**Background**

A plant-hire firm needs a tracked, remote-controlled demolition robot for strip-out and concrete breaking inside buildings. Its customers now do this with hand breakers, under unstable ceilings and in dust. The operator must stand clear and steer by sight. The firm will take 40 machines a year and repairs its own fleet, breaker included.

**Goals**

- Chisel tip reaches 4.0 m out from the machine's centre and 4.8 m above the floor.
- One movement feeds the tool at least 400 mm in a straight line.
- It works all round and can keep turning one way. Half a turn takes 5 s at most.
- The breaker gives at least 230 J a blow and 800 blows a minute.
- It lifts 275 kg in place of the breaker, at any reach, using at most 75% of the tipping load.
- It travels at 2.5 km/h and climbs 25 degree ramps.

**Constraints**

- It passes a 900 mm wide opening and sets up in a 2.2 m wide corridor.
- Ready to work, with oil and breaker, it weighs under 2,500 kg, for goods lifts.
- The drive is rated at 18.5 kW and fed from a 400 V site supply, through a five-pin 63 A IEC 60309 connector. No exhaust.
- A 500 N snag on the trailing cable does no damage.
- A stop command or lost radio link removes motor and valve power without relying on software.
- Dust, water spray and falling rubble are normal. The belly may ground on rubble with the machine's full weight.
- The maker has a fabrication, machining, painting and assembly works. It can call on foundries, forges, moulders, gear cutters, sheet and plastics firms, and hydraulic and electrical suppliers.

**Design reasoning**

**What the doorway does to stability**

The 900 mm opening and the 275 kg load pull against each other. The tool plate can stand 3.89 m from the slew axis. If the machine stands on its tracks, the tipping edge is 0.395 m out. The load then tips with 275 × 9.81 × 3.49 = 9.4 kN m, while 2,330 kg centred on the axis resists with only 9.0 kN m. Tracks alone lose.

So the carrier stays 794 mm wide and gets four hinged outriggers. Each leg is 565 mm from hinge to foot pin. With the feet down they span 1,788 mm and hold the tracks 100 mm off the floor. As the legs swing through level the span reaches 1.93 m, or 1.96 m with a foot tilted, so it still fits the corridor.

A 70 mm leg cylinder pushes 96 kN at 250 bar. Its lever about the hinge is 79 mm and the foot stands 494 mm out, which gives 15.4 kN at the foot. Two feet on one side can bear 30.8 kN, against 25.6 kN for the machine and its load. With the boom over a corner I estimate 65% of that on one foot, 16.6 kN. Its cylinder then has to hold about 270 bar, 20 over its rating: its maker must confirm that or the bore must grow, and it is to be tested.

At full reach the feet alone are not enough, so the turret's tail carries a 310 kg counterweight, a 230 mm thick slab flame-cut from S235. It is 780 mm wide, to follow the tracks through the doorway, and swings 690 mm from the slew axis. That clears the raised front legs by 25 mm and the cable arm by over 100 mm. Four M16 bolts hold it from below, and are reached with the tail turned across the tracks. A thread in its top takes a lifting eye.

**Heavy things low, only oil and 24 V through the turret**

Motor, pump and tank could ride on the turret, as on an excavator. Endless turning would then take three 35 A phases through a slip ring, and lift some 160 kg of motor and pump above the deck. I put them in a tub between the tracks. A hydraulic swivel with four ports and a six-way slip ring passes oil, 24 V and CAN to the boom valves.

A bought four-point ring, 515 mm across, carries the turret. For an overturning moment of 25 kN m, the worst of its 20 inner M12 screws sees 4 × 25 / (20 × 0.41) = 12 kN, well under the 40 kN or so to which a grade 8.8 screw is tightened. Milled seats in deck and turret centre both races.

The slew motor gives 810 N m at a 17-tooth pinion. Against 74 ring teeth that makes 3.5 kN m at the turret. At 42 degrees a second, half a turn takes 4.3 s.

**A straight feed needs a telescope**

Three hinged links could trace a straight line, but only if several joints move together, and the operator steers by sight. I make the middle link telescopic, with a 460 mm stroke. The links are 900, 1,500 and 850 mm, and the chisel tip stands 915 mm beyond the last hinge.

With boom 1 at its lowest, 32 degrees, and the rest level, the tip reaches 190 + 763 + 1,960 + 850 + 915 = 4,678 mm. Boom 2 always stays at least 12 degrees off boom 1's line, which leaves 5.46 m upward.

The inner tube is 120 × 140 × 10 mm. At full stroke its front pads stand 373 mm from its rear ones. The 275 kg load acts 1.81 m beyond the front pads: 4.9 kN m, about 29 MPa in the tube. The same moment puts 13 kN on a rear pad. A front pad takes the load's weight as well, 16 kN, or 2.0 MPa on its 100 × 78 mm face. Boom 3's own weight and the jolts of slewing and breaking are still to be added for tube and pads. Shims set the play.

The telescope's 45 mm rod is 1,600 mm between pins when out and buckles at π²EI/L² = 163 kN. A 160 bar port relief holds its push to 50 kN.

**Lifting at the worst angle**

Two 80/45 cylinders pull boom 1 up with 86 kN each. At 32 degrees their lever is shortest, 125 mm, so they give 21.5 kN m. The load needs 275 × 9.81 × 3.70 = 10.0 kN m. Boom, hoses and a breaker left in place raise that to an estimated 20 kN m, only 7% below what they give, so the weights must be summed; still to be tested.

Slewing twists boom 1, so a 12 mm face and an 8 mm web close its two cheeks to a box. Root hinges have 50 mm pins and outer ones 40 mm, in greased bronze bushes. At the lift pin a bush carries 86,000 / (50 × 55) = 31 MPa. The link's two inaccessible bushes are bought self-lubricating ones.

**Sharing 18.5 kW**

A 45 cm³ pump at 1,470 rpm gives 66 L/min. At 250 bar that would take 27.5 kW, so the pump senses load and has a power limiter. It gives full flow or full pressure, but not both at once.

Each track hub gives 900 N m on a 122 mm pitch radius, so the pair pulls 14.8 kN. A 25 degree ramp needs 9.7 kN. The outrigger frames sit 190 mm above the ground, so that they clear the foot of the ramp.

**A breaker the owner can open**

A bought breaker would save work, but the firm wants to repair it. Ours is a back head, cylinder and front head, centred on each other and clamped by four M16 side bolts. The bushes, seals and chisel can be changed.

The piston weighs 4.0 kg and needs 11.4 m/s for 260 J. At 900 blows a minute that is 3.9 kW. Its supply of 28 L/min at 130 bar carries 6.1 kW.

**How 40 a year shapes the pieces**

Dies do not pay at this volume. Most of the structure is laser-cut S355 plate, folded where a bend saves a seam, then welded. Pin holes that must line up are reamed or bored after welding. Pins are 42CrMo4, turned, hardened and ground.

The breaker's shroud tapers from a rounded oblong to a round nose, which plate cannot follow cheaply, so it is sand cast in ductile iron. The shop sets chills at its heavy places. Tracks, cylinders, valves, travel drives, motor and pump are bought.

**Hoses, cable and stops**

The hoses for the knee, the tool tilt and the breaker run up the right of the boom through eyes. Slack loops take up the telescope's stroke and the folding knee. Wrap guards the breaker's pair at the tool joint.

The mains cable comes over a bent 42 × 3 mm tube arm. A snagged cable pulls its end backward and down, with a lever of up to 430 mm about the socket's mouth. At 500 N that makes 215 N m and 64 MPa, against a yield of 235 MPa. The grip that ties the cable to the arm is not in the model yet; without it the plug takes the pull.

The stop button and the receiver's stop contacts are in series in a two-channel relay. It drops the contactor and the valve supply without the controller.

**Building and servicing it**

The chassis is welded first. Legs and running gear go on, then the console at the rear. Power unit, tank and electrics drop in from above. Deck, hoods, ring and turret close it, the turret with its counterweight already bolted on, and the boom is pinned on outward to the breaker. The idler draws back 30 mm to release a track. The tank has a drain plug and a 110 mm cleaning hatch.

**Check against the brief**

- Reach: met, 4.68 m out and 5.46 m up.
- Straight feed: met, 460 mm.
- Endless turning: met, with the boom held above the cable arm as it passes the rear. Half a turn in 5 s: to be tested; it takes 4.3 s at rated speed, and starting and stopping add to that. The time left allows 0.71 × 3,500 / 0.73 = 3,400 kg m²; the outstretched boom's inertia must be worked out, and the slew sped up if it is more. The counterweight's share is only 110 × 0.73 / 3,500 = 0.02 s.
- Blows: 260 J at 900 a minute calculated; to be tested.
- 275 kg at any reach: not shown yet. I estimate 277 kg at 3.9 m and 75% of tipping, under 1% to spare; weights and centres of gravity must be worked out, and the slab enlarged if it falls short; to be tested. Without the counterweight I estimate 275 kg to 3.2 m in usual poses and 2.9 m with boom 1 fully forward, then about 175 kg at 3.9 m. There the machine would tip at 175 / 0.75 = 233 kg instead of 275 / 0.75 = 367 kg, over front feet 0.77 m from the slew axis, and lack 134 × 3.12 = 418 kg m. The slab, 0.53 m behind the axis, and the 20 kg of turret base that reach out under it give 310 × 1.30 + 20 × 1.26 = 428 kg m. So it tips at 233 + 428 / 3.12 = 370 kg.
- Travel: met, 2.8 km/h as rated.
- 25 degree ramp: pull met, 9.7 kN needed against 14.8 kN; clearance met; stability still to be worked out and tested, as the counterweight moves the centre of gravity 330 × 0.53 / 2,330 = 0.075 m toward the tail.
- Opening: met, 794 mm. Corridor: met, 1.96 m at most.
- Mass: about 2,330 kg against 2,500 kg, of which the counterweight and the turret base under it take 330 kg; to be weighed.
- Supply: met, an 18.5 kW motor that draws about 35 A through a 63 A inlet. No exhaust.
- Cable snag: open until the cable has its grip; 64 MPa in the arm; the console that holds it is to be tested.
- Independent stop: met in the circuit; to be tested on the machine.
- Dust, spray and rubble: seals, gaskets and guards are provided; to be tested.
- Grounding: met for the 20 mm belly plate, where 23 kN at midspan, counterweight included, gives about 97 MPa against a yield of 345 MPa. Eight bolt heads stand 7.5 mm below it, and the tub walls hang 28 mm lower round the travel drives; grounding on these is to be tested.

Some weak spots stay open. With 275 kg hung on top of the breaker, boom 2 fully folded and the telescope out, its cylinder needs an estimated 155 kN. It pulls 147 kN, so it does not raise the load, and holds it only above its rated 250 bar. If the firm, still to be asked, wants to lift with the breaker on, the bore must grow. The pull for the load alone is to be worked out. The tank holds only about 45 L, 40 seconds of pump flow, so cooling depends on the fan cooler; a heat balance must show whether its 5 kW at 40 K is enough. The shroud's upper bolt lobes may hide small voids, so the first casting is to be cut open.

design.py (build123d, millimetres) builds the pieces and their assembly, and ends with product, the parts list, where each made piece names the folder of its shop programs. Its other words: bodies: what moves as one, the first standing still; joins: how the copies of a body hold; joints: a tree, each at 0 in the pose drawn; stops: copies that meet at the end of a range; loops: pins that close a linkage; couples: gears, screws, belts and cables; cables: drawn only; order: each copy with the way it comes from, and how far; show: about six seconds of the product at work; digs: goes into the ground; yearly: how many are made in a year; spec: the ratings, loads, sizes and flows of such a product; drives: what moves each axis; tools: tool points with their payload. Part 1 of 5:

FILE: design.py
"""Tracked demolition robot, 18.5 kW: a low carrier on four outriggers, an endless turret, a three-part telescopic boom and a breaker."""

import math
from bisect import bisect
from functools import cache
from itertools import accumulate

from build123d import *


# ---------------------------------------------------------------- sizes
LIFT = 130  # the outriggers hold the chassis' zero this far off the floor
SLEW, BOOM1_ANGLE, BOOM2_ANGLE, BOOM3_ANGLE, TOOL_ANGLE, LEG_ANGLE = -120, 78, 44, 42, 41, -29
TELE_OUT, TELE_STROKE = 330, 460
# Ranges: boom 1 and the legs from the level, the others from the link before
BOOM1_RANGE, BOOM2_RANGE, BOOM3_RANGE, TOOL_RANGE, LEG_RANGE = (32, 132), (-132, -12), (-105, 15), (-102, 48), (-31, 88)

# Chassis: x forward from the slew axis, z up from 30 above the underside of the tracks.
HALF_WIDTH = 397
REAR_X, FRONT_X, END_T = -775, 630, 12
TUB_Y, TUB_T, TUB_Z, TUB_TOP, FLOOR_T = 185, 15, 50, 335, 20
FLOOR_Z = TUB_Z + FLOOR_T
SPONSON_Z, SPONSON_T, SPONSON_R = 312, 8, 18
SHELF_Z = SPONSON_Z + SPONSON_T
DECK_X, DECK_Y, DECK_Z, DECK_T, SPINE_Y = 280, 385, 520, 20, 112
DECK_TOP, SEAT_Z = DECK_Z + DECK_T, DECK_Z - DECK_T
DECK_BOLTS = [(x, 345) for x in range(-225, 226, 90)] + [(x, y) for x in (-240, 240) for y in (212, 275)]
SPINE_T, SPINE_LENGTH, SPINE_X = 5, 249, (-406, -657)
SPINE_SCREWS, SPINE_MIDDLE = [(x, y) for x in (-100, 100) for y in (-92, 92)], [(-65, -34), (-65, 34)]
HOOD_X, HOOD_Z, HOOD_T, HOOD_R, HOOD_RIM, HOOD_FACET, HOOD_DRAFT, HOOD_SEAM = 284, 508, 3, 4, 20, 28, 4, 0.3
REAR_PITCH, REAR_HOOD, REAR_TABS = 9, 505, (60, 350)
FRONT_PITCH, FRONT_HOOD, FRONT_TABS = 12, 385, (70, 280)
TAB_T, TAB_W, TAB_HOLE, LEDGE_Y = 6, 40, 24, (190, 380)
SLEEVE, SLEEVE_HOLE = (8.3, 10, 6), 10.2  # bore, outside and length of the steel sleeve that keeps a screw from crushing plastic
CONSOLE = [(0, 545), (82, 545), (132, 495), (132, 295), (0, 295)]  # back from the rear wall, and up
CONSOLE_T, CONSOLE_SIDE, CONSOLE_BOLTS = 5, 6, [(y, z) for y in (-94, 94) for z in (335, 485)]
FRAME_T, FRAME_OPENING, GASKET_T, GASKET_SET = 10, (-82, 82, 320, 500, 12), 2, 1.6  # a flat gasket, free and squeezed
ARM_AT, ARM_SWING, ARM_D, ARM_WALL, ARM_FOOT, ARM_RISE, ARM_RUN, ARM_DROP, ARM_DROOP, ARM_R = (40, 25), 12, 42, 3, 470, 340, 150, 110, 48, 90
SOCKET_D, SOCKET_LENGTH, SOCKET_BOLT, SOCKET_HOLE = 54, 120, 100, 10.2
STAY_T, ARM_GAP, CONSOLE_EARTH = 6, 4, (94, 410)  # the arm hangs on its bolt, clear of the socket's floor
WALL_GLANDS = {"mains": ((55, 440), 25), "display": ((15, 440), 20), "lamp": ((-22, 440), 20), "stop": ((-58, 440), 20)}  # (y, z) in the rear wall, and thread

# Running gear
TRACK_Y, TRACK_W, TRACK_PITCH, WHEEL_Z, WHEEL_R, BELT_T, TREAD_H, GUIDE_H = 305, 180, 48, 120, 112, 22, 16, 20
SPROCKET_X, SPROCKET_TEETH, SPROCKET_T, TRACK_RUN = -610, 16, 20, 23
IDLER_X = SPROCKET_X + TRACK_RUN * TRACK_PITCH
HUB_D, HUB_PCD, HUB_BOLTS, DRIVE_PCD, DRIVE_BOLTS, DRIVE_PILOT = 130, 154, 8, 160, 6, 110
DRIVE_START = 30  # the bolts straddle the tub's floor
BEAM_X, BEAM_Z, BEAM_Y, BEAM_T = (-470, 448), (50, 178), 60, 8
BEAM_IN = BEAM_Y - BEAM_T
BRACKET_X = (-440, -115, 240)
ROLLER_X, ROLLER_R, ROLLER_Z, ROLLER_WAIST = range(-375, 142, 172), 50, 58, (27, 18)  # the waist's radius, and the width of a tread
ROLLER_LOBE, AXLE_CAP = 30, (56, 6)  # the track frame reaches down round each axle; every other one has a bright cap
WHEEL_SEAL, WHEEL_BUSH, WHEEL_WASHER = (45, 7), 24, (56, 0.8)  # lip seal and thrust washer: outside and width
IDLER_HUB, IDLER_T = 60, 25
FORK_X, FORK_H, FORK_T, BULKHEAD_X, FORK_PLAY = 338, 44, 12, 80, 0.5
TENSION_RANGE = (-30, 10)  # back to take the track off, and on as it stretches
FORK_IN = BEAM_IN - 1 - FORK_T

# Outriggers: x outward from the middle of the carrier.
CROSS_X, CROSS_IN, CROSS_T, CROSS_Z = (-915, 770), 42, 12, (160, 270)  # high enough to clear a ramp of 30 degrees
CROSS_STRIP = 520  # the strips close the frame to a box, past the stays and nearly to the legs' bosses
LEG_PIVOT, LEG_ANCHOR, LEG_LENGTH = (300, 202), (246, 342), 565
LEG_Y, LEG_T, LEG_BOTTOM_T, LEG_UNDER, LEG_SLOPE, LEG_OVER = 67, 12, 8, 48, 7, 86
GUARD_Y, GUARD_T, GUARD_OVER, GUARD_X, GUARD_SCREW = LEG_Y + 6, 3, 90, (-40, 425), 85
FOOT_W, FOOT_T, FOOT_BOLT, FOOT_WASHER, FOOT_RANGE = 200, 10, LEG_Y + 13, 1.6, (-28, 34.1)
FOOT_H = LIFT + LEG_PIVOT[1] + LEG_LENGTH * math.sin(math.radians(LEG_ANGLE))

# Slew ring, its drive and the swivel
RING_D, RING_H, RING_TRACK, RING_OUTER_PCD, RING_INNER_PCD = 515, 60, 442, 480, 410
RING_SINK, DECK_SEAT, TURRET_SEAT, SLEW_PILOT = 2, (435, RING_D + 0.1), (355, RING_TRACK - 1.9), 90  # each race is centred in a milled seat: depth, inside and outside
MODULE, RING_TEETH, PINION_TEETH, PINION_H, PINION_BORE = 5, 74, 17, 43, 36
SPLINES, SPLINE_W, SPLINE_D = 8, 7, 42  # ISO 14, 8 x 36 x 42
PINION_X = MODULE * (RING_TEETH - PINION_TEETH) / 2
SLEW_BOLTS = [(PINION_X + x, y) for x in (-50, 50) for y in (-50, 50)]
SWIVEL_D, SWIVEL_PCD, SWIVEL_KEY = 110, 140, 80

# Turret: x toward the boom.
TURRET_Z, TURRET_T = DECK_TOP + RING_H - 2 * RING_SINK, 25
TURRET_TOP = TURRET_Z + TURRET_T
SHOULDER, LIFT_ANCHOR = (190, 715), (0, 790)
UPRIGHT_Y, UPRIGHT_T, LIFT_Y, LIFT_LUG_Y, LIFT_LUG_T = 122, 25, 195, 243, 15
BOOM_VALVE_X, COVER_X, COVER_Y, COVER_H, COVER_T = -295, (-385, -190), 185, 175, 5
COVER_SCREWS = [(x, y) for x in (-355, -220) for y in (-COVER_Y - 28, COVER_Y + 28)]
TURRET_TAIL, WEIGHT_H, WEIGHT_AT, WEIGHT_BOLTS = -600, 230, (-528, 0), [(x, y) for x in (-450, -560) for y in (-180, 180)]  # the counterweight's height, centre of gravity and bolts

# Booms: x along the link from its root pin, z toward its back.
BOOM1, BOOM2, BOOM3 = 900, 1500, 850
CHEEK_Y, CHEEK_T, FACE_Z, FACE_T, FACE_X = 108, 12, -94, 12, (10, 627)  # the face ends on the lift tube
LIFT_PIN, LIFT_TUBE = (660, -55), 328
WEB_L, WEB_T, WEB_ANGLE = 570, 8, 5  # the web lies on the lift tube and slopes away under the elbow cylinder
SHIELD_Y, SHIELD_T, POST_THREAD, SHIELD_POSTS = 270, 6, 16, [(130, -52), (330, -52), (760, 30)]
TAIL_PIN, TAIL_T = (-211, 61), 15
OUTER_X, OUTER_W, OUTER_H, INNER_X, INNER_W, INNER_H, BOX_T = (70, 1200), 160, 180, (230, 1365), 120, 140, 10
COLLAR_T, COLLAR_RIM, COLLAR_BACK = 20, 17, 4  # the collar round the outer tube's mouth, and how far it stands back from the end
TELE_BASE, TELE_EYE = 150, 1290
PAD_L, PAD_W, PAD_T, PAD_R, MOUTH_PAD_X, TAIL_PAD_X = 100, 78, 9, 4, 1130, 297
PAD_FRAME_L, PAD_FRAME_T, MOUTH_FRAME_W, TAIL_FRAME_W, PAD_BOLTS = 130, 6, 114, 90, [(x, y) for x in (-30, 0, 30) for y in (-48, 48)]  # each pad lies in a steel frame
PAD_SCREW = 6
SHIM_T = 0.8  # picked from 0.2 to 2 for the tubes as they come, to leave 0.2 of play at each pad
HEAD_T, KNEE_ANCHOR, KNEE_PIN = 12, (-850, -225), (186, -135)
STICK_Y, STICK_T, STICK_WEB = 40, 10, 8
TILT_ANCHOR, ROCKER_X, ROCKER, LINK, HOLDER, LINK_T = (-10, 140), BOOM3 - 175, 205, 205, 155, 15
BRIDGE_X, BRIDGE_D = ROCKER + 52, 20
EYE_AT, EYE_D, EYE_T, EYE_FOOT, EYE_X = (95, 55), 64, 8, 10, (480, 1345, 470)  # on boom 2, the telescope and boom 3
BOSS_Y = 59
EAR_Y = BOSS_Y + 1

# Breaker: x along the chisel from the adapter's face.
WRIST = (-125, -70)
ADAPTER_T, ADAPTER_BOLTS, SLEEVE_AT, SLEEVE_D, SLEEVE_Y = 15, [(y, z) for y in (-105, 105) for z in (-77, 92)], (-8, -140), 48, (58, 122)
BACK_X, BARREL_X, FRONT_HEAD_X, FRONT_HEAD_END, NOSE_X, TIP_X = 20, 110, 300, 480, 533, 790
BACK_W, BACK_H, BACK_R, BARREL_D = 146, 200, 16, 140
TIE_BOLTS, SIDE_THREAD = [(y, z) for y in (-38, 38) for z in (-38, 38)], 26
SHROUD_BOLTS = [(y, z) for y in (-60, 60) for z in (-68, 68)]
PISTON_REAR, PISTON_LAND, PISTON_WAIST, PISTON_FRONT, PISTON_PLAY = 45, 55, 47, 50, 0.06
PISTON_TAIL, PISTON_STEPS, STRIKE_X = 82, (176, 196, 217, 251), 350  # as it strikes: its rear end, the edges of its two lands, its face
PISTON_STROKE, OVERRUN, SHANK_D, CHISEL_FLOAT = 44, 10, 68, 20  # from the rear stop to the blow, and on into the oil cushion
GAS_D, GAS_FLOOR, PILOT_D, PILOT_PLAY, SPIGOT, CARRIER = 68, 32, 76, 0.03, 6, (98, 132)  # the nitrogen chamber; what centres the three bodies
# Ring grooves round the piston: from, to, diameter, and the port that leads from each to the valve's face
GROOVES = {"rear drain": (118, 123, 51, 4), "rear": (CARRIER[1], 150, 66, 16), "return": (192, 201, 63, 8), "pilot": (211, 216, 61, 4), "pressure": (238, 256, 66, 16), "front drain": (281, 286, 56, 4)}
PORTS = {name: (a + b) / 2 for name, (a, b, _, _) in GROOVES.items()}
GAS_SEAL, ROD_SEAL, SEAL_SQUEEZE = (104, 110, 53), (290, 298, 60), 0.7  # their grooves: from, to and diameter; the lips are drawn free
CARRIER_RING, RING_GROOVES, RING_GROOVE_W, RING_GROOVE_D = (71, 3), (103, 114, 127), 4, 71.2  # O-ring: bore and cord
BARREL_FLAT, VALVE_BOLTS, VALVE_THREAD, VALVE_T, HOSE_PORT = 62, [(x, y) for x in (174, 270) for y in (-20, 20)], 18, 26, (112, 24, -114)
BUFFER_D, BUFFER_H, BUFFER_THREAD = 84, 29, (18, 1.5, 14)  # the accumulator on the cylinder
TOOL_BUSH_D, TOOL_BUSH_L, THRUST_BUSH_D, THRUST_LIP, BUSH_GROOVE, GREASE_X = 80, 45, 78, 10, (20, 25, 72), 415
HEAD_D, HEAD_BORE = 120, 60  # the front head round the bushes, and behind them
RETAINER_AT, RETAINER_D, RETAINER_Y, RETAINER_SCREW, WINDOW_D = (412, 38), 20, (-32, 48), (24, 30), 22
CHISEL_D, CHISEL_CONE, CHISEL_TURN = 94, [(545, 47), (771, 19.5), (TIP_X, 7)], 10
FLUTE_R, FLUTE_FROM, FLUTE_TO = 50, (589, 24), (780, 13)  # radius; x and the radius of its floor at each end
SHROUD_T, SHROUD_NOTCH, NOSE_BORE, NOSE_GROOVE = 8, (165, 48), 102, (524, 528, 107)
SHROUD = [(BARREL_X, 86, 116, 4.5), (190, 90, 114, 4.2), (280, 93, 102, 3.7), (370, 89, 86, 3.1), (460, 76, 69, 2.4), (NOSE_X, 55, 55, 2)]  # x, half its width and height, fullness

# Power unit and electrics
MOTOR_X, MOTOR_Z, MOTOR_LENGTH, MOUNT_H, BELL = -220, 260, 510, 30, 115
MOTOR_FEET = [(x, y) for x in (MOTOR_X - 362, MOTOR_X - 108) for y in (-127, 127)]  # IEC frame 160L
TANK_X, TANK_Y, TANK_Z, TANK_T = (240, 615), 176, (FLOOR_Z + 20, 450), 3
TANK_FEET, FILTER_AT, FILLER_AT, GAUGE_AT = [(x, y) for x in (300, 555) for y in (-130, 130)], (400, 90), (400, -100), (520, 0)
DRAIN_AT, DRAIN_D, HATCH_AT, HATCH_D, HATCH_PCD, HATCH_OPENING, HATCH_T, BAFFLE_X = (TANK_FEET[2][0], 0), 20, (530, -98), 150, 130, 110, 6, 330
BOX_AT, BOX_L, BOX_W, BOX_H, BOX_WALL, BOX_LID_T, BOX_LID_RISE, BOX_EARTH = (-526, 289), 420, 172, 134, 5, 2, 3, (-190, 40)
BOX_SCREWS = [(x, y) for x in (-193, 193) for y in (-54, 54)]
MODULES = {"Motor breaker": (-152, 45, 97), "Contactor": (-102, 45, 107), "Soft starter": (-52, 45, 105), "Power supply": (9, 65, 127), "Safety relay": (57, 23, 120), "Phase monitor": (85, 23, 100)}  # x, width, height
MODULE_Y, MODULE_FOOT, BOARD_X, BOARD_SIZE, BOARD_HOLES = 68, 5.5, 142, (76, 130), [(x, y) for x in (-33, 33) for y in (-60, 60)]
BASE_VALVE_AT, COOLER_AT, RECEIVER_AT, ACCUMULATOR_AT = (-540, -282), (455, 290), (540, -290), (370, -290)
# Each lead of the controller: its gland (x, z) in the box, and its plug on the board
LEADS = {"base valve": ((96, 52), (-24, -30)), "slip ring": ((125, 52), (-24, -8)), "receiver": ((154, 52), (24, -30)), "fan": ((183, 52), (24, -8)),
         "display": ((115, 85), (-24, 14)), "oil gauge": ((145, 85), (0, -52)), "lamp": ((175, 85), (24, 14)), "motor heat": ((130, 115), (22, -48))}
PLUG_H = 9.2
BOARD_PLUGS = {**{name: plug for name, (_, plug) in LEADS.items()}, "supply": (0, 56), "safety relay": (-24, 38), "phase monitor": (24, 38)}
MAINS_GLAND, MOTOR_GLAND, STOP_GLAND, RADIO_GLAND = ((MODULES[name][0], z) for name, z in (("Motor breaker", 85), ("Soft starter", 88), ("Safety relay", 105), ("Safety relay", 65)))
GLANDS = {MAINS_GLAND: 25, MOTOR_GLAND: 25, STOP_GLAND: 20, RADIO_GLAND: 20, **{gland: 20 for gland, _ in LEADS.values()}}
UNIT_FEET = {"Base valve": (165, 50), "Oil cooler": (140, 60), "Receiver": (60, 35), "Accumulator": (55, 40), "Boom valve": (50, 150)}

# Pins: cap, bush outside and bush length for each diameter. Cylinders: pressure, and length of piston and gland.
PINS, PIN_HEAD, PIN_THREAD, CAP_T, PIN_PLAY, BUSH_PLAY, BUSH_GRIP = {35: (48, 42, 30), 40: (54, 48, 35), 50: (66, 60, 55)}, 6, 25, 8, 0.08, 0.06, 0.09
PIN_FLAT, KEEPER, SHOULDER_BUSH, NIPPLE = 2, (8, 28), 24, 6  # the flat of a head stands this far off the shank
PITCH = {3: 0.5, 4: 0.7, 5: 0.8, 6: 1, 8: 1.25, 10: 1.5, 12: 1.75, 16: 2, 24: 3}
CORE = {3: 2.5, 4: 3.3, 5: 4.2, 6: 5, 8: 6.8, 10: 8.5, 12: 10.2, 16: 14, 24: 21}
CLEAR = {3: 3.4, 4: 4.5, 5: 5.5, 6: 6.6, 8: 9, 10: 11, 12: 13.5, 16: 17.5}
GLAND_CABLE, FINE = {25: 18, 20: 8}, 1.5  # the cable that each size of gland grips; the pitch of glands and plugs
BAR = 250  # working pressure
RAM_PISTON, RAM_GLAND = 40, 35  # length of a cylinder's piston, and of the shortest gland that takes guide, seal and wiper

X, Y, Z = Vector(1, 0, 0), Vector(0, 1, 0), Vector(0, 0, 1)
SIDES = {1: "left", -1: "right"}


# ---------------------------------------------------------------- sketches and features
def polar(radius, angle, about=(0, 0)):
    return about[0] + radius * math.cos(math.radians(angle)), about[1] + radius * math.sin(math.radians(angle))


def circle_of(count, diameter, start=0, about=(0, 0)):
    return [polar(diameter / 2, start + 360 * k / count, about) for k in range(count)]


def bearing_of(a, b):
    return math.degrees(math.atan2(b[1] - a[1], b[0] - a[0]))


def turned(point, angle, about=(0, 0)):
    """A point of a link that stands at this angle about its root."""
    return polar(math.hypot(*point), bearing_of((0, 0), point) + angle, about)


def slope(angle):
    return math.tan(math.radians(angle))


def joined(parts):
    """A closed wire through single points and three-point arcs, with straight lines between them."""
    edges = []
    for part, after in zip(parts, parts[1:] + parts[:1]):
        if len(part) == 3:
            edges.append(Edge.make_three_point_arc(*part))
        if (part[-1] - after[0]).length > 1e-6:
            edges.append(Edge.make_line(part[-1], after[0]))
    return Wire(edges)


def corners(*points):
    """An outline through (x, y) or (x, y, radius) corners."""
    parts = []
    for before, (x, y, *r), after in zip(points[-1:] + points[:-1], points, points[1:] + points[:1]):
        p = Vector(x, y)
        u, v = (Vector(*before[:2]) - p).normalized(), (Vector(*after[:2]) - p).normalized()
        half = math.radians(u.get_angle(v)) / 2
        parts.append([p + u * (r[0] / math.tan(half)), p + (u + v).normalized() * (r[0] / math.sin(half) - r[0]), p + v * (r[0] / math.tan(half))] if r and r[0] else [p])
    return joined(parts)


def wrap(*rounds):
    """An outline drawn anticlockwise round circles (x, y, radius); a negative radius is a hollow, 0 a sharp corner."""
    def outward(a, b):
        return bearing_of(a, b) - math.degrees(math.acos((a[2] - b[2]) / math.dist(a[:2], b[:2])))
    parts = []
    for before, c, after in zip(rounds[-1:] + rounds[:-1], rounds, rounds[1:] + rounds[:1]):
        start = outward(before, c)
        sweep = (outward(c, after) - start) % 360 - 360 * (c[2] < 0)
        parts.append([Vector(*polar(c[2], start + sweep * k / 2, c)) for k in range(3 if c[2] else 1)])
    return joined(parts)


def rect(x0, x1, y0, y1, r=0):
    return corners((x0, y0, r), (x1, y0, r), (x1, y1, r), (x0, y1, r))


def mirrored(*points):
    """An outline that is the same on both sides of x = 0."""
    return corners(*points, *((-x, *rest) for x, *rest in points[::-1]))


def ring(x, y, d):
    return Wire([Edge.make_circle(d / 2, Plane((x, y, 0)))])


def holes(spots, d):
    return [ring(x, y, d) for x, y in spots]


def slot(a, b, width):
    return wrap((*a, width / 2), (*b, width / 2))


def blank(outline, *openings):
    face = Face(outline, list(openings))
    return face if face.normal_at().Z > 0 else -face


def annulus(inside, outside):
    return blank(ring(0, 0, outside), ring(0, 0, inside))


def strip(points, t, r):
    """The section of folded sheet: one face runs through the points, the metal lies to its left, r is the inside radius."""
    ways = [bearing_of(a, b) for a, b in zip(points, points[1:])]
    face, back = [], []
    for p, a, b in zip(points, ways[:1] + ways, ways + ways[-1:]):
        turn = (b - a + 180) % 360 - 180
        face.append((*p, turn and r + t * (turn > 0)))
        back.append((*polar(t / math.cos(math.radians(turn / 2)), a + turn / 2 + 90, p), turn and r + t * (turn < 0)))
    return blank(corners(*face, *back[::-1]))


def along_x(face, x0, x1, mode=Mode.ADD):
    """Extrudes a sketch in (y, z)."""
    extrude(Plane.YZ.offset(x0) * face, x1 - x0, dir=X, mode=mode)


def along_y(face, y0, y1, mode=Mode.ADD):
    """Extrudes a sketch in (x, z)."""
    extrude(Plane.XZ.offset(-y0) * face, y1 - y0, dir=Y, mode=mode)


def along_z(face, z0, z1, mode=Mode.ADD):
    extrude(Plane.XY.offset(z0) * face, z1 - z0, dir=Z, mode=mode)


def block(x0, x1, y0, y1, z0, z1, r=0, mode=Mode.ADD):
    along_z(blank(rect(x0, x1, y0, y1, r)), z0, z1, mode)


def profile(*points):
    """Half a section in (radius, z), to revolve about z."""
    return Plane.XZ * blank(corners(*points))


def boss(at, way, d, length, mode=Mode.ADD):
    with Locations(Plane(at, z_dir=way)):
        Cylinder(d / 2, length, align=(Align.CENTER, Align.CENTER, Align.MIN), mode=mode)


def bore(at, way, d, depth):
    boss(at, way, d, depth, Mode.SUBTRACT)


def drilled(at, way, d, depth):
    """A blind hole that ends in the point of a 140 degree drill."""
    bore(at, way, d, depth)
    with Locations(Plane(Vector(at) + way * depth, z_dir=way)):
        Cone(d / 2, 0, d / 2 * slope(20), align=(Align.CENTER, Align.CENTER, Align.MIN), mode=Mode.SUBTRACT)


def tapped(at, way, d, depth):
    drilled(at, way, CORE[d], depth + 3 * PITCH[d])
    bore(at, way, d, depth)


def tube(outside, inside, length, edge=1):
    """The half section of a ring with broken edges."""
    a, b = inside / 2, outside / 2
    return profile((a + edge, 0), (b - edge, 0), (b, edge), (b, length - edge), (b - edge, length), (a + edge, length), (a, length - edge), (a, edge))


def seats(pin, length, through):
    """The inside of a housing for a bush at each end, from z = length down to 0."""
    r, deep = PINS[pin][1] / 2, PINS[pin][2]
    steps = [(r, length - deep), (through / 2, length - deep), (through / 2, deep), (r, deep)] * (through < 2 * r)
    return [(r + 1, length), (r, length - 1), *steps, (r, 1), (r + 1, 0)]


def teeth(count, inner, outer, thin, start=0):
    """An involute outline of 20 degrees between two radii; thin comes off each tooth at the pitch circle."""
    pitch = MODULE * count / 2
    base = pitch * math.cos(math.radians(20))
    def half(r):
        a = math.acos(min(base / r, 1))
        return 90 / count + math.degrees(slope(20) - math.radians(20) - math.tan(a) + a - thin / 2 / pitch)
    low, edges = max(inner, base), []
    radii = [low + (outer - low) * f for f in (0, 0.15, 0.4, 0.7, 1)]
    for k in range(count):
        mid = start + 360 * k / count
        up, down = ([Vector(*polar(r, mid + side * half(r))) for r in radii] for side in (-1, 1))
        foot = [Vector(*polar(inner, a)) for a in (mid - half(low), mid + half(low), mid + 180 / count, mid + 360 / count - half(low))]
        edges += [Edge.make_line(foot[0], up[0])] if low > inner else []
        edges += [Edge.make_spline(up), Edge.make_three_point_arc(up[-1], polar(outer, mid), down[-1]), Edge.make_spline(down[::-1])]
        edges += [Edge.make_line(down[0], foot[1])] if low > inner else []
        edges.append(Edge.make_three_point_arc(*foot[1:]))
    return Wire(edges)


def section(x, half, height, n, lean):
    """A full, rounded outline across x; n is 2 for an ellipse and 6 for nearly a square. Both halves lean in from z = 0 for draft."""
    edges = []
    for high in (height, -height):
        inset = lean * abs(high)
        turns = [k * math.pi / 400 for k in range(401)]
        rise = [abs(math.sin(t)) ** (2 / n) if 0 < k < 400 else 0 for k, t in enumerate(turns)]
        fine = [Vector(x, (half - inset * r) * math.copysign(abs(math.cos(t)) ** (2 / n), math.cos(t)), high * r) for t, r in zip(turns, rise)]
        run = [0, *accumulate((b - a).length for a, b in zip(fine, fine[1:]))]
        spots = [(bisect(run, s := run[-1] * k / 12) - 1, s) for k in range(1, 12)]
        points = [fine[0], *(fine[i] + (fine[i + 1] - fine[i]) * ((s - run[i]) / (run[i + 1] - run[i])) for i, s in spots), fine[-1]]
        ways = [Vector(0, -inset, way * high).normalized() * (run[-1] / 12) for way in (1, -1)]
        edges.append(Edge.make_spline(points, ways, parameters=list(range(13)), scale=False))
    return Wire(edges)


def lofted(rows, wall=0):
    return Solid.make_loft([section(x, half - wall, height - wall, n, slope(2) * (n > 2)) for x, half, height, n in rows])


def facet(point, toward, steep):
    """A plane through a point that falls by steep degrees toward a bearing in plan."""
    return Plane(point, z_dir=(*polar(math.sin(math.radians(steep)), toward), math.cos(math.radians(steep))))


def folded(planes, folds):
    """A shell of sheet under the facets. It is bent between each pair in folds; where other facets meet, a seam is welded and ground flush."""
    inner = [plane.offset(-HOOD_T) for plane in planes]
    with BuildPart() as room:
        block(-100, 700, -500, 500, 0, 200)
        for plane in inner:
            split(bisect_by=plane, keep=Keep.BOTTOM)
    faces = [max(room.faces(), key=lambda face: face.normal_at().dot(plane.z_dir)) for plane in inner]
    panels, bends = [], []
    for k, (face, plane) in enumerate(zip(faces, inner)):
        panel = face
        for j, other in enumerate(inner):
            for edge in [e for e in face.edges() if j != k and e in faces[j].edges()]:
                out = (other.z_dir - plane.z_dir * other.z_dir.dot(plane.z_dir)).normalized()
                back = HOOD_R * slope(plane.z_dir.get_angle(other.z_dir) / 2) if (k, j) in folds or (j, k) in folds else HOOD_SEAM
                panel = panel.split(Plane(edge @ 0 - out * back, z_dir=out), Keep.BOTTOM)
        panels.append(panel)
    for k, j in folds:
        up, way = inner[k].z_dir, inner[k].z_dir.cross(inner[j].z_dir).normalized()
        a, b = (max((e for e in panels[m].edges() if abs((e % 0).dot(way)) > 0.99999), key=lambda e: e.center().dot(inner[n].z_dir)) for m, n in ((k, j), (j, k)))
        ends = sorted((e @ u).dot(way) for e in (a, b) for u in (0, 1))[1:3]
        start, end = (a @ 0 + way * (s - (a @ 0).dot(way)) for s in ends)
        cut = Face(Wire.make_polygon([start, end, end + up * HOOD_T, start + up * HOOD_T]))
        bends.append(Solid.revolve(cut, up.get_angle(inner[j].z_dir), Axis(start - up * HOOD_R, way)))
    return [Solid.extrude(panel, plane.z_dir * HOOD_T) for panel, plane in zip(panels, inner)] + bends


# ---------------------------------------------------------------- linkages
def rocker_top(tool):
    """Where rocker and link meet, on boom 3, for an angle of the tool to that boom."""
    root, eye = (ROCKER_X, 0), polar(HOLDER, tool + 90, (BOOM3, 0))
    span = math.dist(root, eye)
    return polar(ROCKER, bearing_of(root, eye) + math.degrees(math.acos((ROCKER ** 2 + span ** 2 - LINK ** 2) / (2 * ROCKER * span))), root)


class Ram:
    """A bought double-acting cylinder with a load-holding valve. Its stroke is that of the joint which it works."""

    def __init__(self, size, rod, pin, eyes, anchor, eye_at, span, now, bar=BAR, floor=18):
        self.size, self.rod, self.pin, self.eyes, self.anchor, self.eye_at, self.span, self.now = size, rod, pin, eyes, anchor, eye_at, span, now
        self.outside, self.eye_r = {63: 73, 70: 82, 80: 92, 100: 115}[size], {35: 30, 40: 34, 50: 42}[pin]
        ends = sorted(self.length(v) for v in span)
        self.closed, self.stroke = math.floor(ends[0]), math.ceil(ends[1]) - math.floor(ends[0])
        self.cap_x = self.eye_r + 8
        self.floor_x = self.cap_x + floor
        self.gland_x = max(min(self.closed - self.eye_r - 25, self.cap_x + self.stroke + 140), self.floor_x + self.stroke + RAM_PISTON + RAM_GLAND)
        self.bar, self.push, self.pull = bar, *(bar / 10 * math.pi / 4 * (size ** 2 - d ** 2) for d in (0, rod))

    def length(self, value):
        return math.dist(self.anchor, self.eye_at(value))

    def angle(self, value):
        return bearing_of(self.anchor, self.eye_at(value))

    def torque(self, force):
        """In N m at the joint, as it stands."""
        return round(force * abs(self.length(self.now + 0.5) - self.length(self.now - 0.5)) / math.radians(1) / 1000)


ELBOW_NOW, KNEE_NOW, TOOL_NOW = BOOM2_ANGLE - BOOM1_ANGLE, BOOM3_ANGLE - BOOM2_ANGLE, TOOL_ANGLE - BOOM3_ANGLE
RAMS = {
    "Leg": Ram(70, 35, 35, (82, 82), LEG_ANCHOR, lambda a: polar(LEG_LENGTH, a, LEG_PIVOT), LEG_RANGE, LEG_ANGLE, floor=12),
    "Lift": Ram(80, 45, 50, (94, 60), LIFT_ANCHOR, lambda a: turned(LIFT_PIN, a, SHOULDER), BOOM1_RANGE, BOOM1_ANGLE, floor=12),
    "Elbow": Ram(100, 50, 50, (130, 70), (0, 0), lambda a: turned(TAIL_PIN, a, (BOOM1, 0)), BOOM2_RANGE, ELBOW_NOW),
    "Telescope": Ram(63, 45, 35, (OUTER_W - 2 * BOX_T - 2, INNER_W - 2 * BOX_T - 2), (TELE_BASE, 0), lambda s: (TELE_EYE + s, 0), (0, TELE_STROKE), TELE_OUT, 160),  # its port relief keeps the push under a third of the buckling load
    "Knee": Ram(70, 40, 40, (118, 78), (BOOM2 + KNEE_ANCHOR[0], KNEE_ANCHOR[1]), lambda a: turned(KNEE_PIN, a, (BOOM2, 0)), BOOM3_RANGE, KNEE_NOW),
    "Tilt": Ram(63, 35, 40, (78, 86), TILT_ANCHOR, rocker_top, TOOL_RANGE, TOOL_NOW),
}


# ---------------------------------------------------------------- chassis
def rim_z(x):
    """The height of the skirts and end walls, just under the hoods' rims."""
    return HOOD_Z - 0.5 - (abs(x) - HOOD_X) * slope(FRONT_PITCH if x > 0 else REAR_PITCH)


def feet(unit, at=(0, 0)):
    return [(at[0] + i * UNIT_FEET[unit][0], at[1] + j * UNIT_FEET[unit][1]) for i in (-1, 1) for j in (-1, 1)]


TENSION_HOSE, REAR_HOSES, FRONT_HOSES, EARTH_AT = (148, 215), (150, 340), (193, 362), (-50, 345)
GROMMETS = {"Wall grommet": (30, TUB_T), "Rear grommet": (56, END_T), "Front grommet": (44, END_T), "Eye grommet": (EYE_D, EYE_T)}  # hole and plate


def make_tub_floor():
    with BuildPart() as p:
        extrude(blank(rect(REAR_X, FRONT_X, -TUB_Y, TUB_Y), *holes(MOTOR_FEET + TANK_FEET, CLEAR[12]), *holes([(0, 0), DRAIN_AT], 40)), FLOOR_T)
    return p.part


def make_tub_wall():
    drive = (SPROCKET_X, WHEEL_Z)
    lobe = [(SPROCKET_X - 90, TUB_Z), (SPROCKET_X - 40, WHEEL_Z - 98, 60), (SPROCKET_X + 40, WHEEL_Z - 98, 60), (SPROCKET_X + 90, TUB_Z)]
    outline = corners((REAR_X, TUB_Z), *lobe, (FRONT_X, TUB_Z), (FRONT_X, TUB_TOP), (DECK_X + 20, TUB_TOP, 15), (DECK_X, SEAT_Z), (-DECK_X, SEAT_Z), (-DECK_X - 20, TUB_TOP, 15), (REAR_X, TUB_TOP))
    with BuildPart() as p:
        extrude(blank(outline, ring(*drive, DRIVE_PILOT + 0.4), *holes(circle_of(DRIVE_BOLTS, DRIVE_PCD, DRIVE_START, drive), CLEAR[12]), rect(-200, 200, 345, 455, 30), ring(*TENSION_HOSE, GROMMETS["Wall grommet"][0])), TUB_T)
    return p.part


def end_wall(top):
    return [(TUB_Y + TUB_T, TUB_Z), (TUB_Y + TUB_T, SPONSON_Z, 10), (HALF_WIDTH, SPONSON_Z, 20), (HALF_WIDTH, top)]


def make_rear_wall():
    top = rim_z(REAR_X - END_T)
    vents = [slot((side * 22, z), (side * 154, z), 12) for side in SIDES for z in range(88, 281, 24)]  # 305 cm2 of air for the motor's fan
    hoses = holes([(s * REAR_HOSES[0], REAR_HOSES[1]) for s in SIDES], GROMMETS["Rear grommet"][0])
    with BuildPart() as p:
        extrude(blank(mirrored(*end_wall(top), (SPINE_Y, top), (SPINE_Y, DECK_Z)), *vents, *(ring(*at, d) for at, d in WALL_GLANDS.values()), *holes(CONSOLE_BOLTS, CLEAR[10]), *hoses, ring(*EARTH_AT, 8)), END_T)
    return p.part


def make_front_wall():
    vents = [slot((side * 240, z), (side * 360, z), 12) for side in (-1, 1) for z in range(345, 406, 25)]  # air from the cooler
    with BuildPart() as p:
        extrude(blank(mirrored(*end_wall(rim_z(FRONT_X + END_T))), *vents, *holes([(s * FRONT_HOSES[0], FRONT_HOSES[1]) for s in (-1, 1)], GROMMETS["Front grommet"][0])), END_T)
    return p.part


LASHING_AT = (378, 355)


def make_lashing_eye():  # x points away from the end wall
    with BuildPart() as p:
        extrude(blank(wrap((0, -28, 0), (26, 0, 25), (0, 28, 0)), ring(26, 0, 26)), END_T)
    return p.part


def sponson(side, tapped_holes, vents=()):
    """The shelf over a track, folded up into the skirt."""
    points = [(side * (TUB_Y + TUB_T), SPONSON_Z), (side * HALF_WIDTH, SPONSON_Z), (side * HALF_WIDTH, DECK_Z)]
    top = [(FRONT_X, rim_z(FRONT_X)), (DECK_X, rim_z(DECK_X)), (DECK_X, DECK_Z), (-DECK_X, DECK_Z), (-DECK_X, rim_z(-DECK_X)), (REAR_X, rim_z(REAR_X))]
    outlets = [slot((x, side * 255), (x, side * 325), 12) for x in range(-260, 141, 25)]  # the motor's warm air leaves here
    with BuildPart() as p:
        along_x(strip(points[::side], SPONSON_T, SPONSON_R), REAR_X, FRONT_X)
        along_y(blank(corners((REAR_X, 0), (FRONT_X, 0), *top)), -HALF_WIDTH, HALF_WIDTH, Mode.INTERSECT)
        for opening in (*tapped_holes, *vents, *outlets):
            along_z(blank(opening), SPONSON_Z, SHELF_Z, Mode.SUBTRACT)
    return p.part


def make_left_sponson():
    vents = [slot((COOLER_AT[0] + x, COOLER_AT[1] - 50), (COOLER_AT[0] + x, COOLER_AT[1] + 50), 14) for x in range(-100, 101, 25)]
    return sponson(1, holes([(BOX_AT[0] + x, BOX_AT[1] + y) for x, y in BOX_SCREWS], 6) + holes(feet("Oil cooler", COOLER_AT), 8), vents)


def make_right_sponson():
    return sponson(-1, holes(feet("Base valve", BASE_VALVE_AT) + feet("Receiver", RECEIVER_AT) + feet("Accumulator", ACCUMULATOR_AT), 8))


def make_deck_seat():  # its window clears the tips of the slew ring's screws
    with BuildPart() as p:
        extrude(blank(rect(-DECK_X, DECK_X, TUB_Y, HALF_WIDTH - SPONSON_T), *holes(DECK_BOLTS, 16), rect(-190, 190, TUB_Y + DECK_T, 305, 25)), DECK_T)
    return p.part


def make_deck():
    right = [(DECK_X, -DECK_Y, 12), (DECK_X, DECK_Y, 12), (-DECK_X, DECK_Y, 12), (-DECK_X, SPINE_Y), (REAR_X - END_T, SPINE_Y)]
    bolts = holes([(x, side * y) for x, y in DECK_BOLTS for side in (-1, 1)], CLEAR[16])
    threads = holes(circle_of(20, RING_OUTER_PCD, 9) + SLEW_BOLTS, 12) + holes(circle_of(4, SWIVEL_PCD, 45), 10)
    covers = holes([(at + x, y) for at in SPINE_X for x, y in SPINE_SCREWS] + [(SPINE_X[0] + x, y) for x, y in SPINE_MIDDLE], 6)
    hatches = [rect(SPINE_X[0] - 40, SPINE_X[0] + 95, -68, 68, 20), rect(SPINE_X[1] - 90, SPINE_X[1] + 90, -68, 68, 20)]
    with BuildPart() as p:
        extrude(blank(corners(*right, *((x, -y, *r) for x, y, *r in right[:1:-1])), *bolts, *threads, *covers, *hatches, ring(0, 0, SWIVEL_D + 1), ring(PINION_X, 0, SLEW_PILOT)), DECK_T)
        along_z(annulus(*DECK_SEAT), DECK_T - RING_SINK, DECK_T, Mode.SUBTRACT)
    return p.part


def spine_cover(screws):
    with BuildPart() as p:
        extrude(blank(rect(-SPINE_LENGTH / 2, SPINE_LENGTH / 2, -SPINE_Y, SPINE_Y, 3), *holes(screws, CLEAR[6])), SPINE_T)
    return p.part


def make_front_spine_cover():
    return spine_cover(SPINE_SCREWS + SPINE_MIDDLE)


def make_rear_spine_cover():
    return spine_cover(SPINE_SCREWS)


# A hood lies on its rim, with x pointing away from the deck. Its facets are listed top first, and the folds name them by number.
REAR_FOLDS, FRONT_FOLDS = [(0, 1), (1, 2), (0, 3), (3, 4), (0, 5), (5, 6), (0, 7)], [(0, 1), (1, 2), (0, 3), (3, 4), (0, 5), (5, 6), (0, 7), (7, 8)]


def side_facet(side):
    return facet((0, side * (HALF_WIDTH - 1), HOOD_RIM), side * 90, HOOD_FACET)


def rear_hood_planes(side):
    wall = 90 - HOOD_DRAFT
    return [facet((220, 0, 91), 0, 1), facet((0, 0, 60), 180, 8), facet((0, 0, 0), 180, wall), facet((REAR_HOOD, 0, 34), 0, 55), facet((REAR_HOOD, 0, 0), 0, wall),
            side_facet(side), facet((0, side * HALF_WIDTH, 0), side * 90, wall), facet((0, side * (SPINE_Y + 3), 0), -side * 90, wall)]


def front_hood_planes():
    wall = 90 - HOOD_DRAFT
    return [facet((170, 0, 77), 0, 4), facet((0, 0, 62), 180, 5), facet((0, 0, 0), 180, wall), facet((FRONT_HOOD, 0, 30), 0, 45), facet((FRONT_HOOD, 0, 0), 0, wall),
            *(plane for side in SIDES for plane in (side_facet(side), facet((0, side * HALF_WIDTH, 0), side * 90, wall)))]


TAB_CORNER = (HALF_WIDTH - SPONSON_T, HOOD_RIM + (SPONSON_T - 1) * slope(HOOD_FACET) - HOOD_T / math.cos(math.radians(HOOD_FACET)))
TAB_SCREW = polar(TAB_HOLE, 180 - HOOD_FACET, TAB_CORNER)


def hood_screw(x, side):
    """The plane of a screw's head on a hood's side facet."""
    y, z = polar(HOOD_T, 90 - HOOD_FACET, TAB_SCREW)
    return Plane((x, side * y, z), z_dir=side_facet(side).z_dir)


def hood(planes, folds, screws):
    with BuildPart() as p:
        add(folded(planes, folds))
        for seat in screws:
            bore(seat.origin + seat.z_dir, -seat.z_dir, CLEAR[6], HOOD_T + 2)
    return p.part


def make_right_hood():
    return hood(rear_hood_planes(1), REAR_FOLDS, [hood_screw(x, 1) for x in REAR_TABS])


def make_left_hood():
    return hood(rear_hood_planes(-1), REAR_FOLDS, [hood_screw(x, -1) for x in REAR_TABS])


def make_front_hood():
    return hood(front_hood_planes(), FRONT_FOLDS, [hood_screw(x, side) for x in FRONT_TABS for side in (-1, 1)])


def make_hood_tab():
    with BuildPart() as p:
        along_x(strip([(TAB_CORNER[0], -35), TAB_CORNER, polar(TAB_HOLE + 16, 180 - HOOD_FACET, TAB_CORNER)], TAB_T, 8), -TAB_W / 2, TAB_W / 2)
        bore((0, *TAB_SCREW), -side_facet(1).z_dir, 6, TAB_T)
    return p.part


def make_hood_ledge():  # the rim next to the deck lies on it
    with BuildPart() as p:
        block(DECK_X, DECK_X + 16, *LEDGE_Y, 0, 6)
    return p.part


# The console is a closed box that carries the mains inlet and the controls; x points back from the rear wall.
PANEL_TOP = Plane((0, 0, CONSOLE[0][1]))
PANEL_SLOPE = Plane(((CONSOLE[1][0] + CONSOLE[2][0]) / 2, 0, (CONSOLE[1][1] + CONSOLE[2][1]) / 2), x_dir=Y, z_dir=(1, 0, 1))
PANEL_BACK = Plane((CONSOLE[2][0], 0, 0), x_dir=Y, z_dir=X)
SWITCH_AT, STOP_AT, LAMP_AT, INLET_AT = (42, -58), (55, 442), (62, 365), (-30, 390)
DISPLAY_SCREWS, INLET_SCREWS = [(-72, 0), (72, 0)], [(INLET_AT[0] + x, INLET_AT[1] + y) for x in (-42, 42) for y in (-42, 42)]


def make_console_panel():
    inner = SPINE_Y - CONSOLE_SIDE
    cuts = [(PANEL_TOP, [ring(*ARM_AT, SOCKET_D + 0.3), ring(*SWITCH_AT, 22.5)]), (PANEL_SLOPE, [rect(-55, 55, -13, 13, 4), *holes(DISPLAY_SCREWS, 5)]),
            (PANEL_BACK, [*holes([STOP_AT, LAMP_AT], 22.5), ring(*INLET_AT, 86), *holes(INLET_SCREWS, 5)])]
    with BuildPart() as p:
        along_y(strip(CONSOLE[::-1], CONSOLE_T, 8), -inner, inner)
        for plane, openings in cuts:
            for opening in openings:
                extrude(plane * blank(opening), CONSOLE_T, dir=-plane.z_dir, mode=Mode.SUBTRACT)
    return p.part


def make_console_side():
    with BuildPart() as p:
        extrude(blank(corners(CONSOLE[0], (*CONSOLE[1], 8 + CONSOLE_T), (*CONSOLE[2], 8 + CONSOLE_T), (*CONSOLE[3], 8 + CONSOLE_T), CONSOLE[4])), CONSOLE_SIDE)
    return p.part


def make_console_frame():
    inner = SPINE_Y - CONSOLE_SIDE
    with BuildPart() as p:
        extrude(blank(rect(-inner, inner, CONSOLE[4][1] + CONSOLE_T, CONSOLE[0][1] - CONSOLE_T), rect(*FRAME_OPENING), *holes(CONSOLE_BOLTS, 10), ring(*CONSOLE_EARTH, 8)), FRAME_T)
    return p.part


def make_console_gasket():  # drawn free
    with BuildPart() as p:
        extrude(blank(rect(-SPINE_Y, SPINE_Y, CONSOLE[4][1], DECK_Z, 4), rect(*FRAME_OPENING), *holes(CONSOLE_BOLTS, CLEAR[10])), GASKET_T)
    return p.part


def make_socket_stay():  # it also closes the socket, so that no water runs into the console
    side = SPINE_Y - CONSOLE_SIDE
    with BuildPart() as p:
        extrude(blank(wrap((*ARM_AT, 35), (ARM_AT[0] + 20, side, 0), (ARM_AT[0] - 20, side, 0))), STAY_T)
    return p.part


def make_arm_socket():
    with BuildPart() as p:
        revolve(tube(SOCKET_D, ARM_D + 0.6, SOCKET_LENGTH), Axis.Z)
        bore((0, -SOCKET_D, SOCKET_BOLT), Y, SOCKET_HOLE, 2 * SOCKET_D)
        bore((0, 0, SOCKET_BOLT), X, 8, SOCKET_D)
    return p.part


ARM_KNEE = polar(ARM_R, 90 - ARM_DROOP, (ARM_R + ARM_RUN, ARM_RISE))
ARM_END = polar(ARM_DROP, -ARM_DROOP, ARM_KNEE)


def make_arm_plug():  # keeps rain out of the console
    r = ARM_D / 2 - ARM_WALL + 0.3
    with BuildPart() as p:
        revolve(profile((0, -15), (r - 1, -15), (r, -13), (r, 0), (ARM_D / 2, 0), (ARM_D / 2, 5, 4), (0, 5)), Axis.Z)
    return p.part


def make_cable_arm():
    with BuildPart() as p:
        with BuildLine(Plane.XZ):
            Line((0, ARM_GAP), (0, ARM_RISE))
            JernArc((0, ARM_RISE), (0, 1), ARM_R, -90)
            Line((ARM_R, ARM_RISE + ARM_R), (ARM_R + ARM_RUN, ARM_RISE + ARM_R))
            JernArc((ARM_R + ARM_RUN, ARM_RISE + ARM_R), (1, 0), ARM_R, -ARM_DROOP)
            Line(ARM_KNEE, ARM_END)
        with BuildSketch(Plane.XY.offset(ARM_GAP)):
            Circle(ARM_D / 2)
            Circle(ARM_D / 2 - ARM_WALL, mode=Mode.SUBTRACT)
        sweep()
        bore((0, -ARM_D, SOCKET_BOLT), Y, SOCKET_HOLE, 2 * ARM_D)
    return p.part


# ---------------------------------------------------------------- running gear
def make_beam_side():
    (x0, x1), (low, high) = BEAM_X, BEAM_Z
    lobes = [q for x in ROLLER_X for q in ((x - 60, low, 30), (x - 20, ROLLER_Z - ROLLER_LOBE, 30), (x + 20, ROLLER_Z - ROLLER_LOBE, 30), (x + 60, low, 30))]
    with BuildPart() as p:
        extrude(blank(corners((x0, low, 15), *lobes, (x1 - 120, low, 60), (x1, low + 29, 10), (x1, high), (x0, high)), *holes([(x, ROLLER_Z) for x in ROLLER_X], CLEAR[12])), BEAM_T)
    return p.part


def make_axle_cap():
    d, t = AXLE_CAP
    with BuildPart() as p:
        extrude(annulus(CLEAR[12], d), t)
    return p.part


def make_beam_top():  # forked round the idler
    x0, x1 = BEAM_X
    with BuildPart() as p:
        extrude(blank(corners((x0, -BEAM_IN), (x1, -BEAM_IN), (x1, -17), (IDLER_X - 147, -17, 12), (IDLER_X - 147, 17, 12), (x1, 17), (x1, BEAM_IN), (x0, BEAM_IN)), ring(TENSION_HOSE[0], 0, 34)), BEAM_T)
    return p.part


def make_track_bracket():
    with BuildPart() as p:
        extrude(blank(rect(TUB_Y + TUB_T, TRACK_Y - BEAM_Y, BEAM_Z[0] + 6, BEAM_Z[1] - 12)), 20)
    return p.part


def make_track_bulkhead():
    with BuildPart() as p:
        extrude(blank(mirrored((BEAM_IN, WHEEL_Z - 35), (BEAM_IN, BEAM_Z[1] - BEAM_T)), ring(0, WHEEL_Z, CLEAR[12])), 12)
    return p.part


def make_fork_guide():
    with BuildPart() as p:
        block(FORK_X - 35, BEAM_X[1], 0, 12, 0, 8)
    return p.part


def make_fork_bar():
    with BuildPart() as p:
        extrude(blank(wrap((FORK_X, -FORK_H / 2, 0), (IDLER_X, 0, FORK_H / 2), (FORK_X, FORK_H / 2, 0)), ring(IDLER_X, 0, CLEAR[12])), FORK_T)
    return p.part


def make_fork_yoke():
    with BuildPart() as p:
        extrude(blank(rect(-FORK_IN, FORK_IN, -FORK_H / 2, FORK_H / 2), ring(0, 0, CLEAR[12])), FORK_T)
    return p.part

def wheel_seats(length):
    """The inside of a wheel, from z = length down to 0: at each end a lip seal, and behind it a bush; the room between them holds grease."""
    seal, bush, deep = WHEEL_SEAL[0] / 2, PINS[35][1] / 2, WHEEL_SEAL[1] + 0.5
    end = [(seal + 0.5, 0), (seal, 0.5), (seal, deep), (bush + 0.5, deep), (bush, deep + 0.5), (bush, deep + WHEEL_BUSH), (19, deep + WHEEL_BUSH)]
    return [(r, length - z) for r, z in end] + end[::-1]


def make_wheel_seal():  # its lip is drawn free
    r, w = WHEEL_SEAL[0] / 2 + 0.1, WHEEL_SEAL[1]
    with BuildPart() as p:
        revolve(profile((18, 0), (r, 0), (r, w - 0.5), (r - 0.5, w), (18.5, w), (17.1, w - 2), (18, w - 4)), Axis.Z)
    return p.part


def make_thrust_washer():
    with BuildPart() as p:
        extrude(annulus(35.3, WHEEL_WASHER[0]), WHEEL_WASHER[1])
    return p.part


def make_roller():  # two treads, and a waist that clears the track's guide lugs
    w, r, (waist, tread) = 2 * BEAM_IN - 2, ROLLER_R, ROLLER_WAIST
    with BuildPart() as p:
        revolve(profile((r - 2, 0), (r, 2), (r, tread), (waist, tread), (waist, w - tread), (r, w - tread), (r, w - 2), (r - 2, w), *wheel_seats(w)), Axis.Z)
    return p.part


def make_idler():  # its rim runs between the guide lugs
    with BuildPart() as p:
        extrude(blank(ring(0, 0, 2 * WHEEL_R), ring(0, 0, IDLER_HUB + 0.3), *holes(circle_of(6, 140), 36)), IDLER_T)
    return p.part


def make_idler_hub():
    w, r = 2 * FORK_IN - 2, IDLER_HUB / 2
    with BuildPart() as p:
        revolve(profile((r - 1, 0), (r, 1), (r, w - 1), (r - 1, w), *wheel_seats(w)), Axis.Z)
    return p.part


def make_roller_axle():
    with BuildPart() as p:
        revolve(tube(35 - PIN_PLAY, 13, 2 * BEAM_IN), Axis.Z)
    return p.part


def make_idler_axle():
    with BuildPart() as p:
        revolve(tube(35 - PIN_PLAY, 13, 2 * FORK_IN), Axis.Z)
    return p.part


def make_sprocket():
    pitch = 360 / SPROCKET_TEETH
    tooth = [[(WHEEL_R + 17, -2), (WHEEL_R + 18, 0), (WHEEL_R + 17, 2)], [(WHEEL_R, 5.5), (WHEEL_R, pitch / 2), (WHEEL_R, pitch - 5.5)]]
    outline = joined([[Vector(*polar(r, pitch * k + a)) for r, a in arc] for k in range(SPROCKET_TEETH) for arc in tooth])
    with BuildPart() as p:
        extrude(blank(outline, ring(0, 0, HUB_D + 0.4), *holes(circle_of(HUB_BOLTS, HUB_PCD), CLEAR[10])), SPROCKET_T)
    return p.part


def track_links():
    """Where each pitch of the track lies, from the sprocket's centre: the centre that it is drawn about, and its outward bearing."""
    run, step = TRACK_RUN * TRACK_PITCH, 360 / SPROCKET_TEETH
    straight = [((k * TRACK_PITCH, 0), a) for k in range(TRACK_RUN + 1) for a in (90, 270)]
    return straight + [((x, 0), a + step * k) for x, a in ((0, 90), (run, 270)) for k in range(1, SPROCKET_TEETH // 2)]


def make_track():
    run, outer = TRACK_RUN * TRACK_PITCH, WHEEL_R + BELT_T
    def lugs(*points):
        return [blank(corners(*(turned(q, a, at) for q in points))) for at, a in track_links()]
    def teeth_of(base, tip, root, crest):
        return lugs((base, -root), (tip, -crest), (tip, crest), (base, root))
    with BuildPart() as p:
        along_y(blank(slot((0, 0), (run, 0), 2 * outer), slot((0, 0), (run, 0), 2 * WHEEL_R)), -TRACK_W / 2, TRACK_W / 2)
        extrude([Plane.XZ.offset(TRACK_W / 2) * f for f in teeth_of(outer - 3, outer + TREAD_H, 16, 11)], TRACK_W, dir=Y)
        extrude([Plane.XZ.offset(y) * f for y in (-15, 30) for f in teeth_of(WHEEL_R + 3, WHEEL_R - GUIDE_H, 13, 7)], 15, dir=Y)
        extrude([Plane.XZ.offset(13) * f for f in teeth_of(WHEEL_R - 4, outer - 1, 14, 12)], 26, dir=Y, mode=Mode.SUBTRACT)
    return p.part


def make_travel_motor():  # z = 0 is the face on the tub wall
    neck = TRACK_Y - TUB_Y - TUB_T - SPROCKET_T / 2 - 17
    with BuildPart() as p:
        revolve(profile((0, -42), (45, -42), (45, -8), (DRIVE_PILOT / 2 - 1, -8), (DRIVE_PILOT / 2, -7), (DRIVE_PILOT / 2, 0), (95, 0), (95, 22), (75, 26), (75, neck), (45, neck), (45, neck + 60), (50, neck + 60), (50, neck + 75), (0, neck + 75)), Axis.Z)
        for x, y in circle_of(DRIVE_BOLTS, DRIVE_PCD):
            bore((x, y, 0), Z, 12, 20)
    return p.part


def make_travel_hub():  # z = 0 is the face under the sprocket
    with BuildPart() as p:
        revolve(profile((45.05, -16), (88, -16), (88, 0), (HUB_D / 2, 0), (HUB_D / 2, 80), (HUB_D / 2 - 6, 88), (0, 88), (0, 58.1), (50.1, 58.1), (50.1, 42.9), (45.05, 42.9)), Axis.Z)
        for x, y in circle_of(HUB_BOLTS, HUB_PCD):
            bore((x, y, 0), -Z, 10, 16)
    return p.part


TENSION_BODY = 160


def make_tensioner_barrel():
    with BuildPart() as p:
        boss((0, 0, 0), X, 50, TENSION_BODY)
        bore((0, 0, 0), X, 12, 20)
        bore((90 + TENSION_RANGE[0], 0, 0), X, 40, 30 + TENSION_RANGE[1] - TENSION_RANGE[0])
        bore((120, 0, 0), X, 25.1, TENSION_BODY)
    return p.part


def make_tensioner_rod():
    reach = FORK_X - BULKHEAD_X - 12
    with BuildPart() as p:
        boss((90, 0, 0), X, 39.9, 30)
        boss((90, 0, 0), X, 25, reach - 90)
        bore((reach, 0, 0), -X, 12, 20)
    return p.part


# ---------------------------------------------------------------- outriggers
def make_cross_plate():
    (px, pz), (ax, az), (low, high) = LEG_PIVOT, LEG_ANCHOR, CROSS_Z
    right = [(px, pz, pz - low), (ax, az, 36), (ax - 90, high + 25, -25)]
    with BuildPart() as p:
        extrude(blank(wrap(*right, *((-x, z, r) for x, z, r in right[::-1])), *holes([(-px, pz), (px, pz)], 60.4), *holes([(-ax, az), (ax, az)], 35)), CROSS_T)
    return p.part


def make_cross_strip():
    with BuildPart() as p:
        extrude(blank(rect(-CROSS_STRIP / 2, CROSS_STRIP / 2, -CROSS_IN, CROSS_IN)), CROSS_T)
    return p.part


def make_cross_stay():  # in line with a tub wall
    reach = REAR_X - END_T - CROSS_X[0] - CROSS_IN - CROSS_T
    with BuildPart() as p:
        extrude(blank(corners((0, CROSS_Z[0] + 6), (reach, CROSS_Z[0] - 40), (reach, CROSS_Z[1] + 30), (0, CROSS_Z[1] - 6))), 20)
    return p.part


SHOULDER_BOSS, ELBOW_TUBE = (RAMS["Elbow"].eyes[0] / 2 + 1, CHEEK_Y + CHEEK_T + 1), 2 * CHEEK_Y - 2
HOUSINGS = {"Leg boss": (60, 35, 2 * (CROSS_IN + CROSS_T), 38), "Shoulder boss": (85, 50, SHOULDER_BOSS[1] - SHOULDER_BOSS[0], PINS[50][1]), "Lift tube": (85, 50, LIFT_TUBE, 54),
            "Elbow tube": (85, 50, ELBOW_TUBE, 54), "Stick boss": (68, 40, 2 * BOSS_Y, 44)}  # outside, pin, length and bore between the bushes


def housing(outside, pin, length, through):
    """The nipple fills the room between the two bushes with grease."""
    with BuildPart() as p:
        revolve(profile((outside / 2 - 1, 0), (outside / 2, 1), (outside / 2, length - 1), (outside / 2 - 1, length), *seats(pin, length, through)), Axis.Z)
        bore((0, 0, length / 2), X, NIPPLE, outside)
    return p.part


def make_leg_boss():
    return housing(*HOUSINGS["Leg boss"])


def leg_top(back, under=0):
    """A point on the leg's top face, so far back from the foot pin."""
    return turned((-back, LEG_OVER - under), -LEG_SLOPE, (LEG_LENGTH, 0))


LEG_BOTTOM = (62, LEG_LENGTH - 125)


def make_leg_side():
    under = [(0, 0, 38), (LEG_BOTTOM[0], -LEG_UNDER, 0), (LEG_BOTTOM[1] + 10, -LEG_UNDER, 0), (LEG_LENGTH - 63, -62, -36), (LEG_LENGTH, 0, 32)]
    with BuildPart() as p:
        extrude(blank(wrap(*under, (*leg_top(-48, 14), 14), (*leg_top(260, 10), 10), (142, 68, -42)), *holes([(0, 0), (LEG_LENGTH, 0)], 35)), LEG_T)
    return p.part


def make_leg_bottom():
    with BuildPart() as p:
        extrude(blank(rect(*LEG_BOTTOM, LEG_T - LEG_Y, LEG_Y - LEG_T)), LEG_BOTTOM_T)
    return p.part


def make_leg_top():  # x from the foot pin along the top face
    inner = LEG_Y - LEG_T
    with BuildPart() as p:
        extrude(blank(rect(-250, 50, -inner, inner), ring(8, 0, 56), slot((-235, 0), (-40, 0), 6)), 6)
    return p.part


def make_leg_guard():  # x along the cylinder, from its base pin
    top, (x0, x1) = GUARD_OVER + GUARD_T, GUARD_X
    with BuildPart() as p:
        along_x(strip([(GUARD_Y, -28), (GUARD_Y, top), (-GUARD_Y, top), (-GUARD_Y, -28)], GUARD_T, 6), x0, x1)
        along_y(blank(corners((x0, top), (x0, -28, 25), (190, -28, 60), (x1, 42, 8), (x1, top))), -GUARD_Y, GUARD_Y, Mode.INTERSECT)
        bore((GUARD_SCREW, 0, top), -Z, CLEAR[12], GUARD_T)
    return p.part
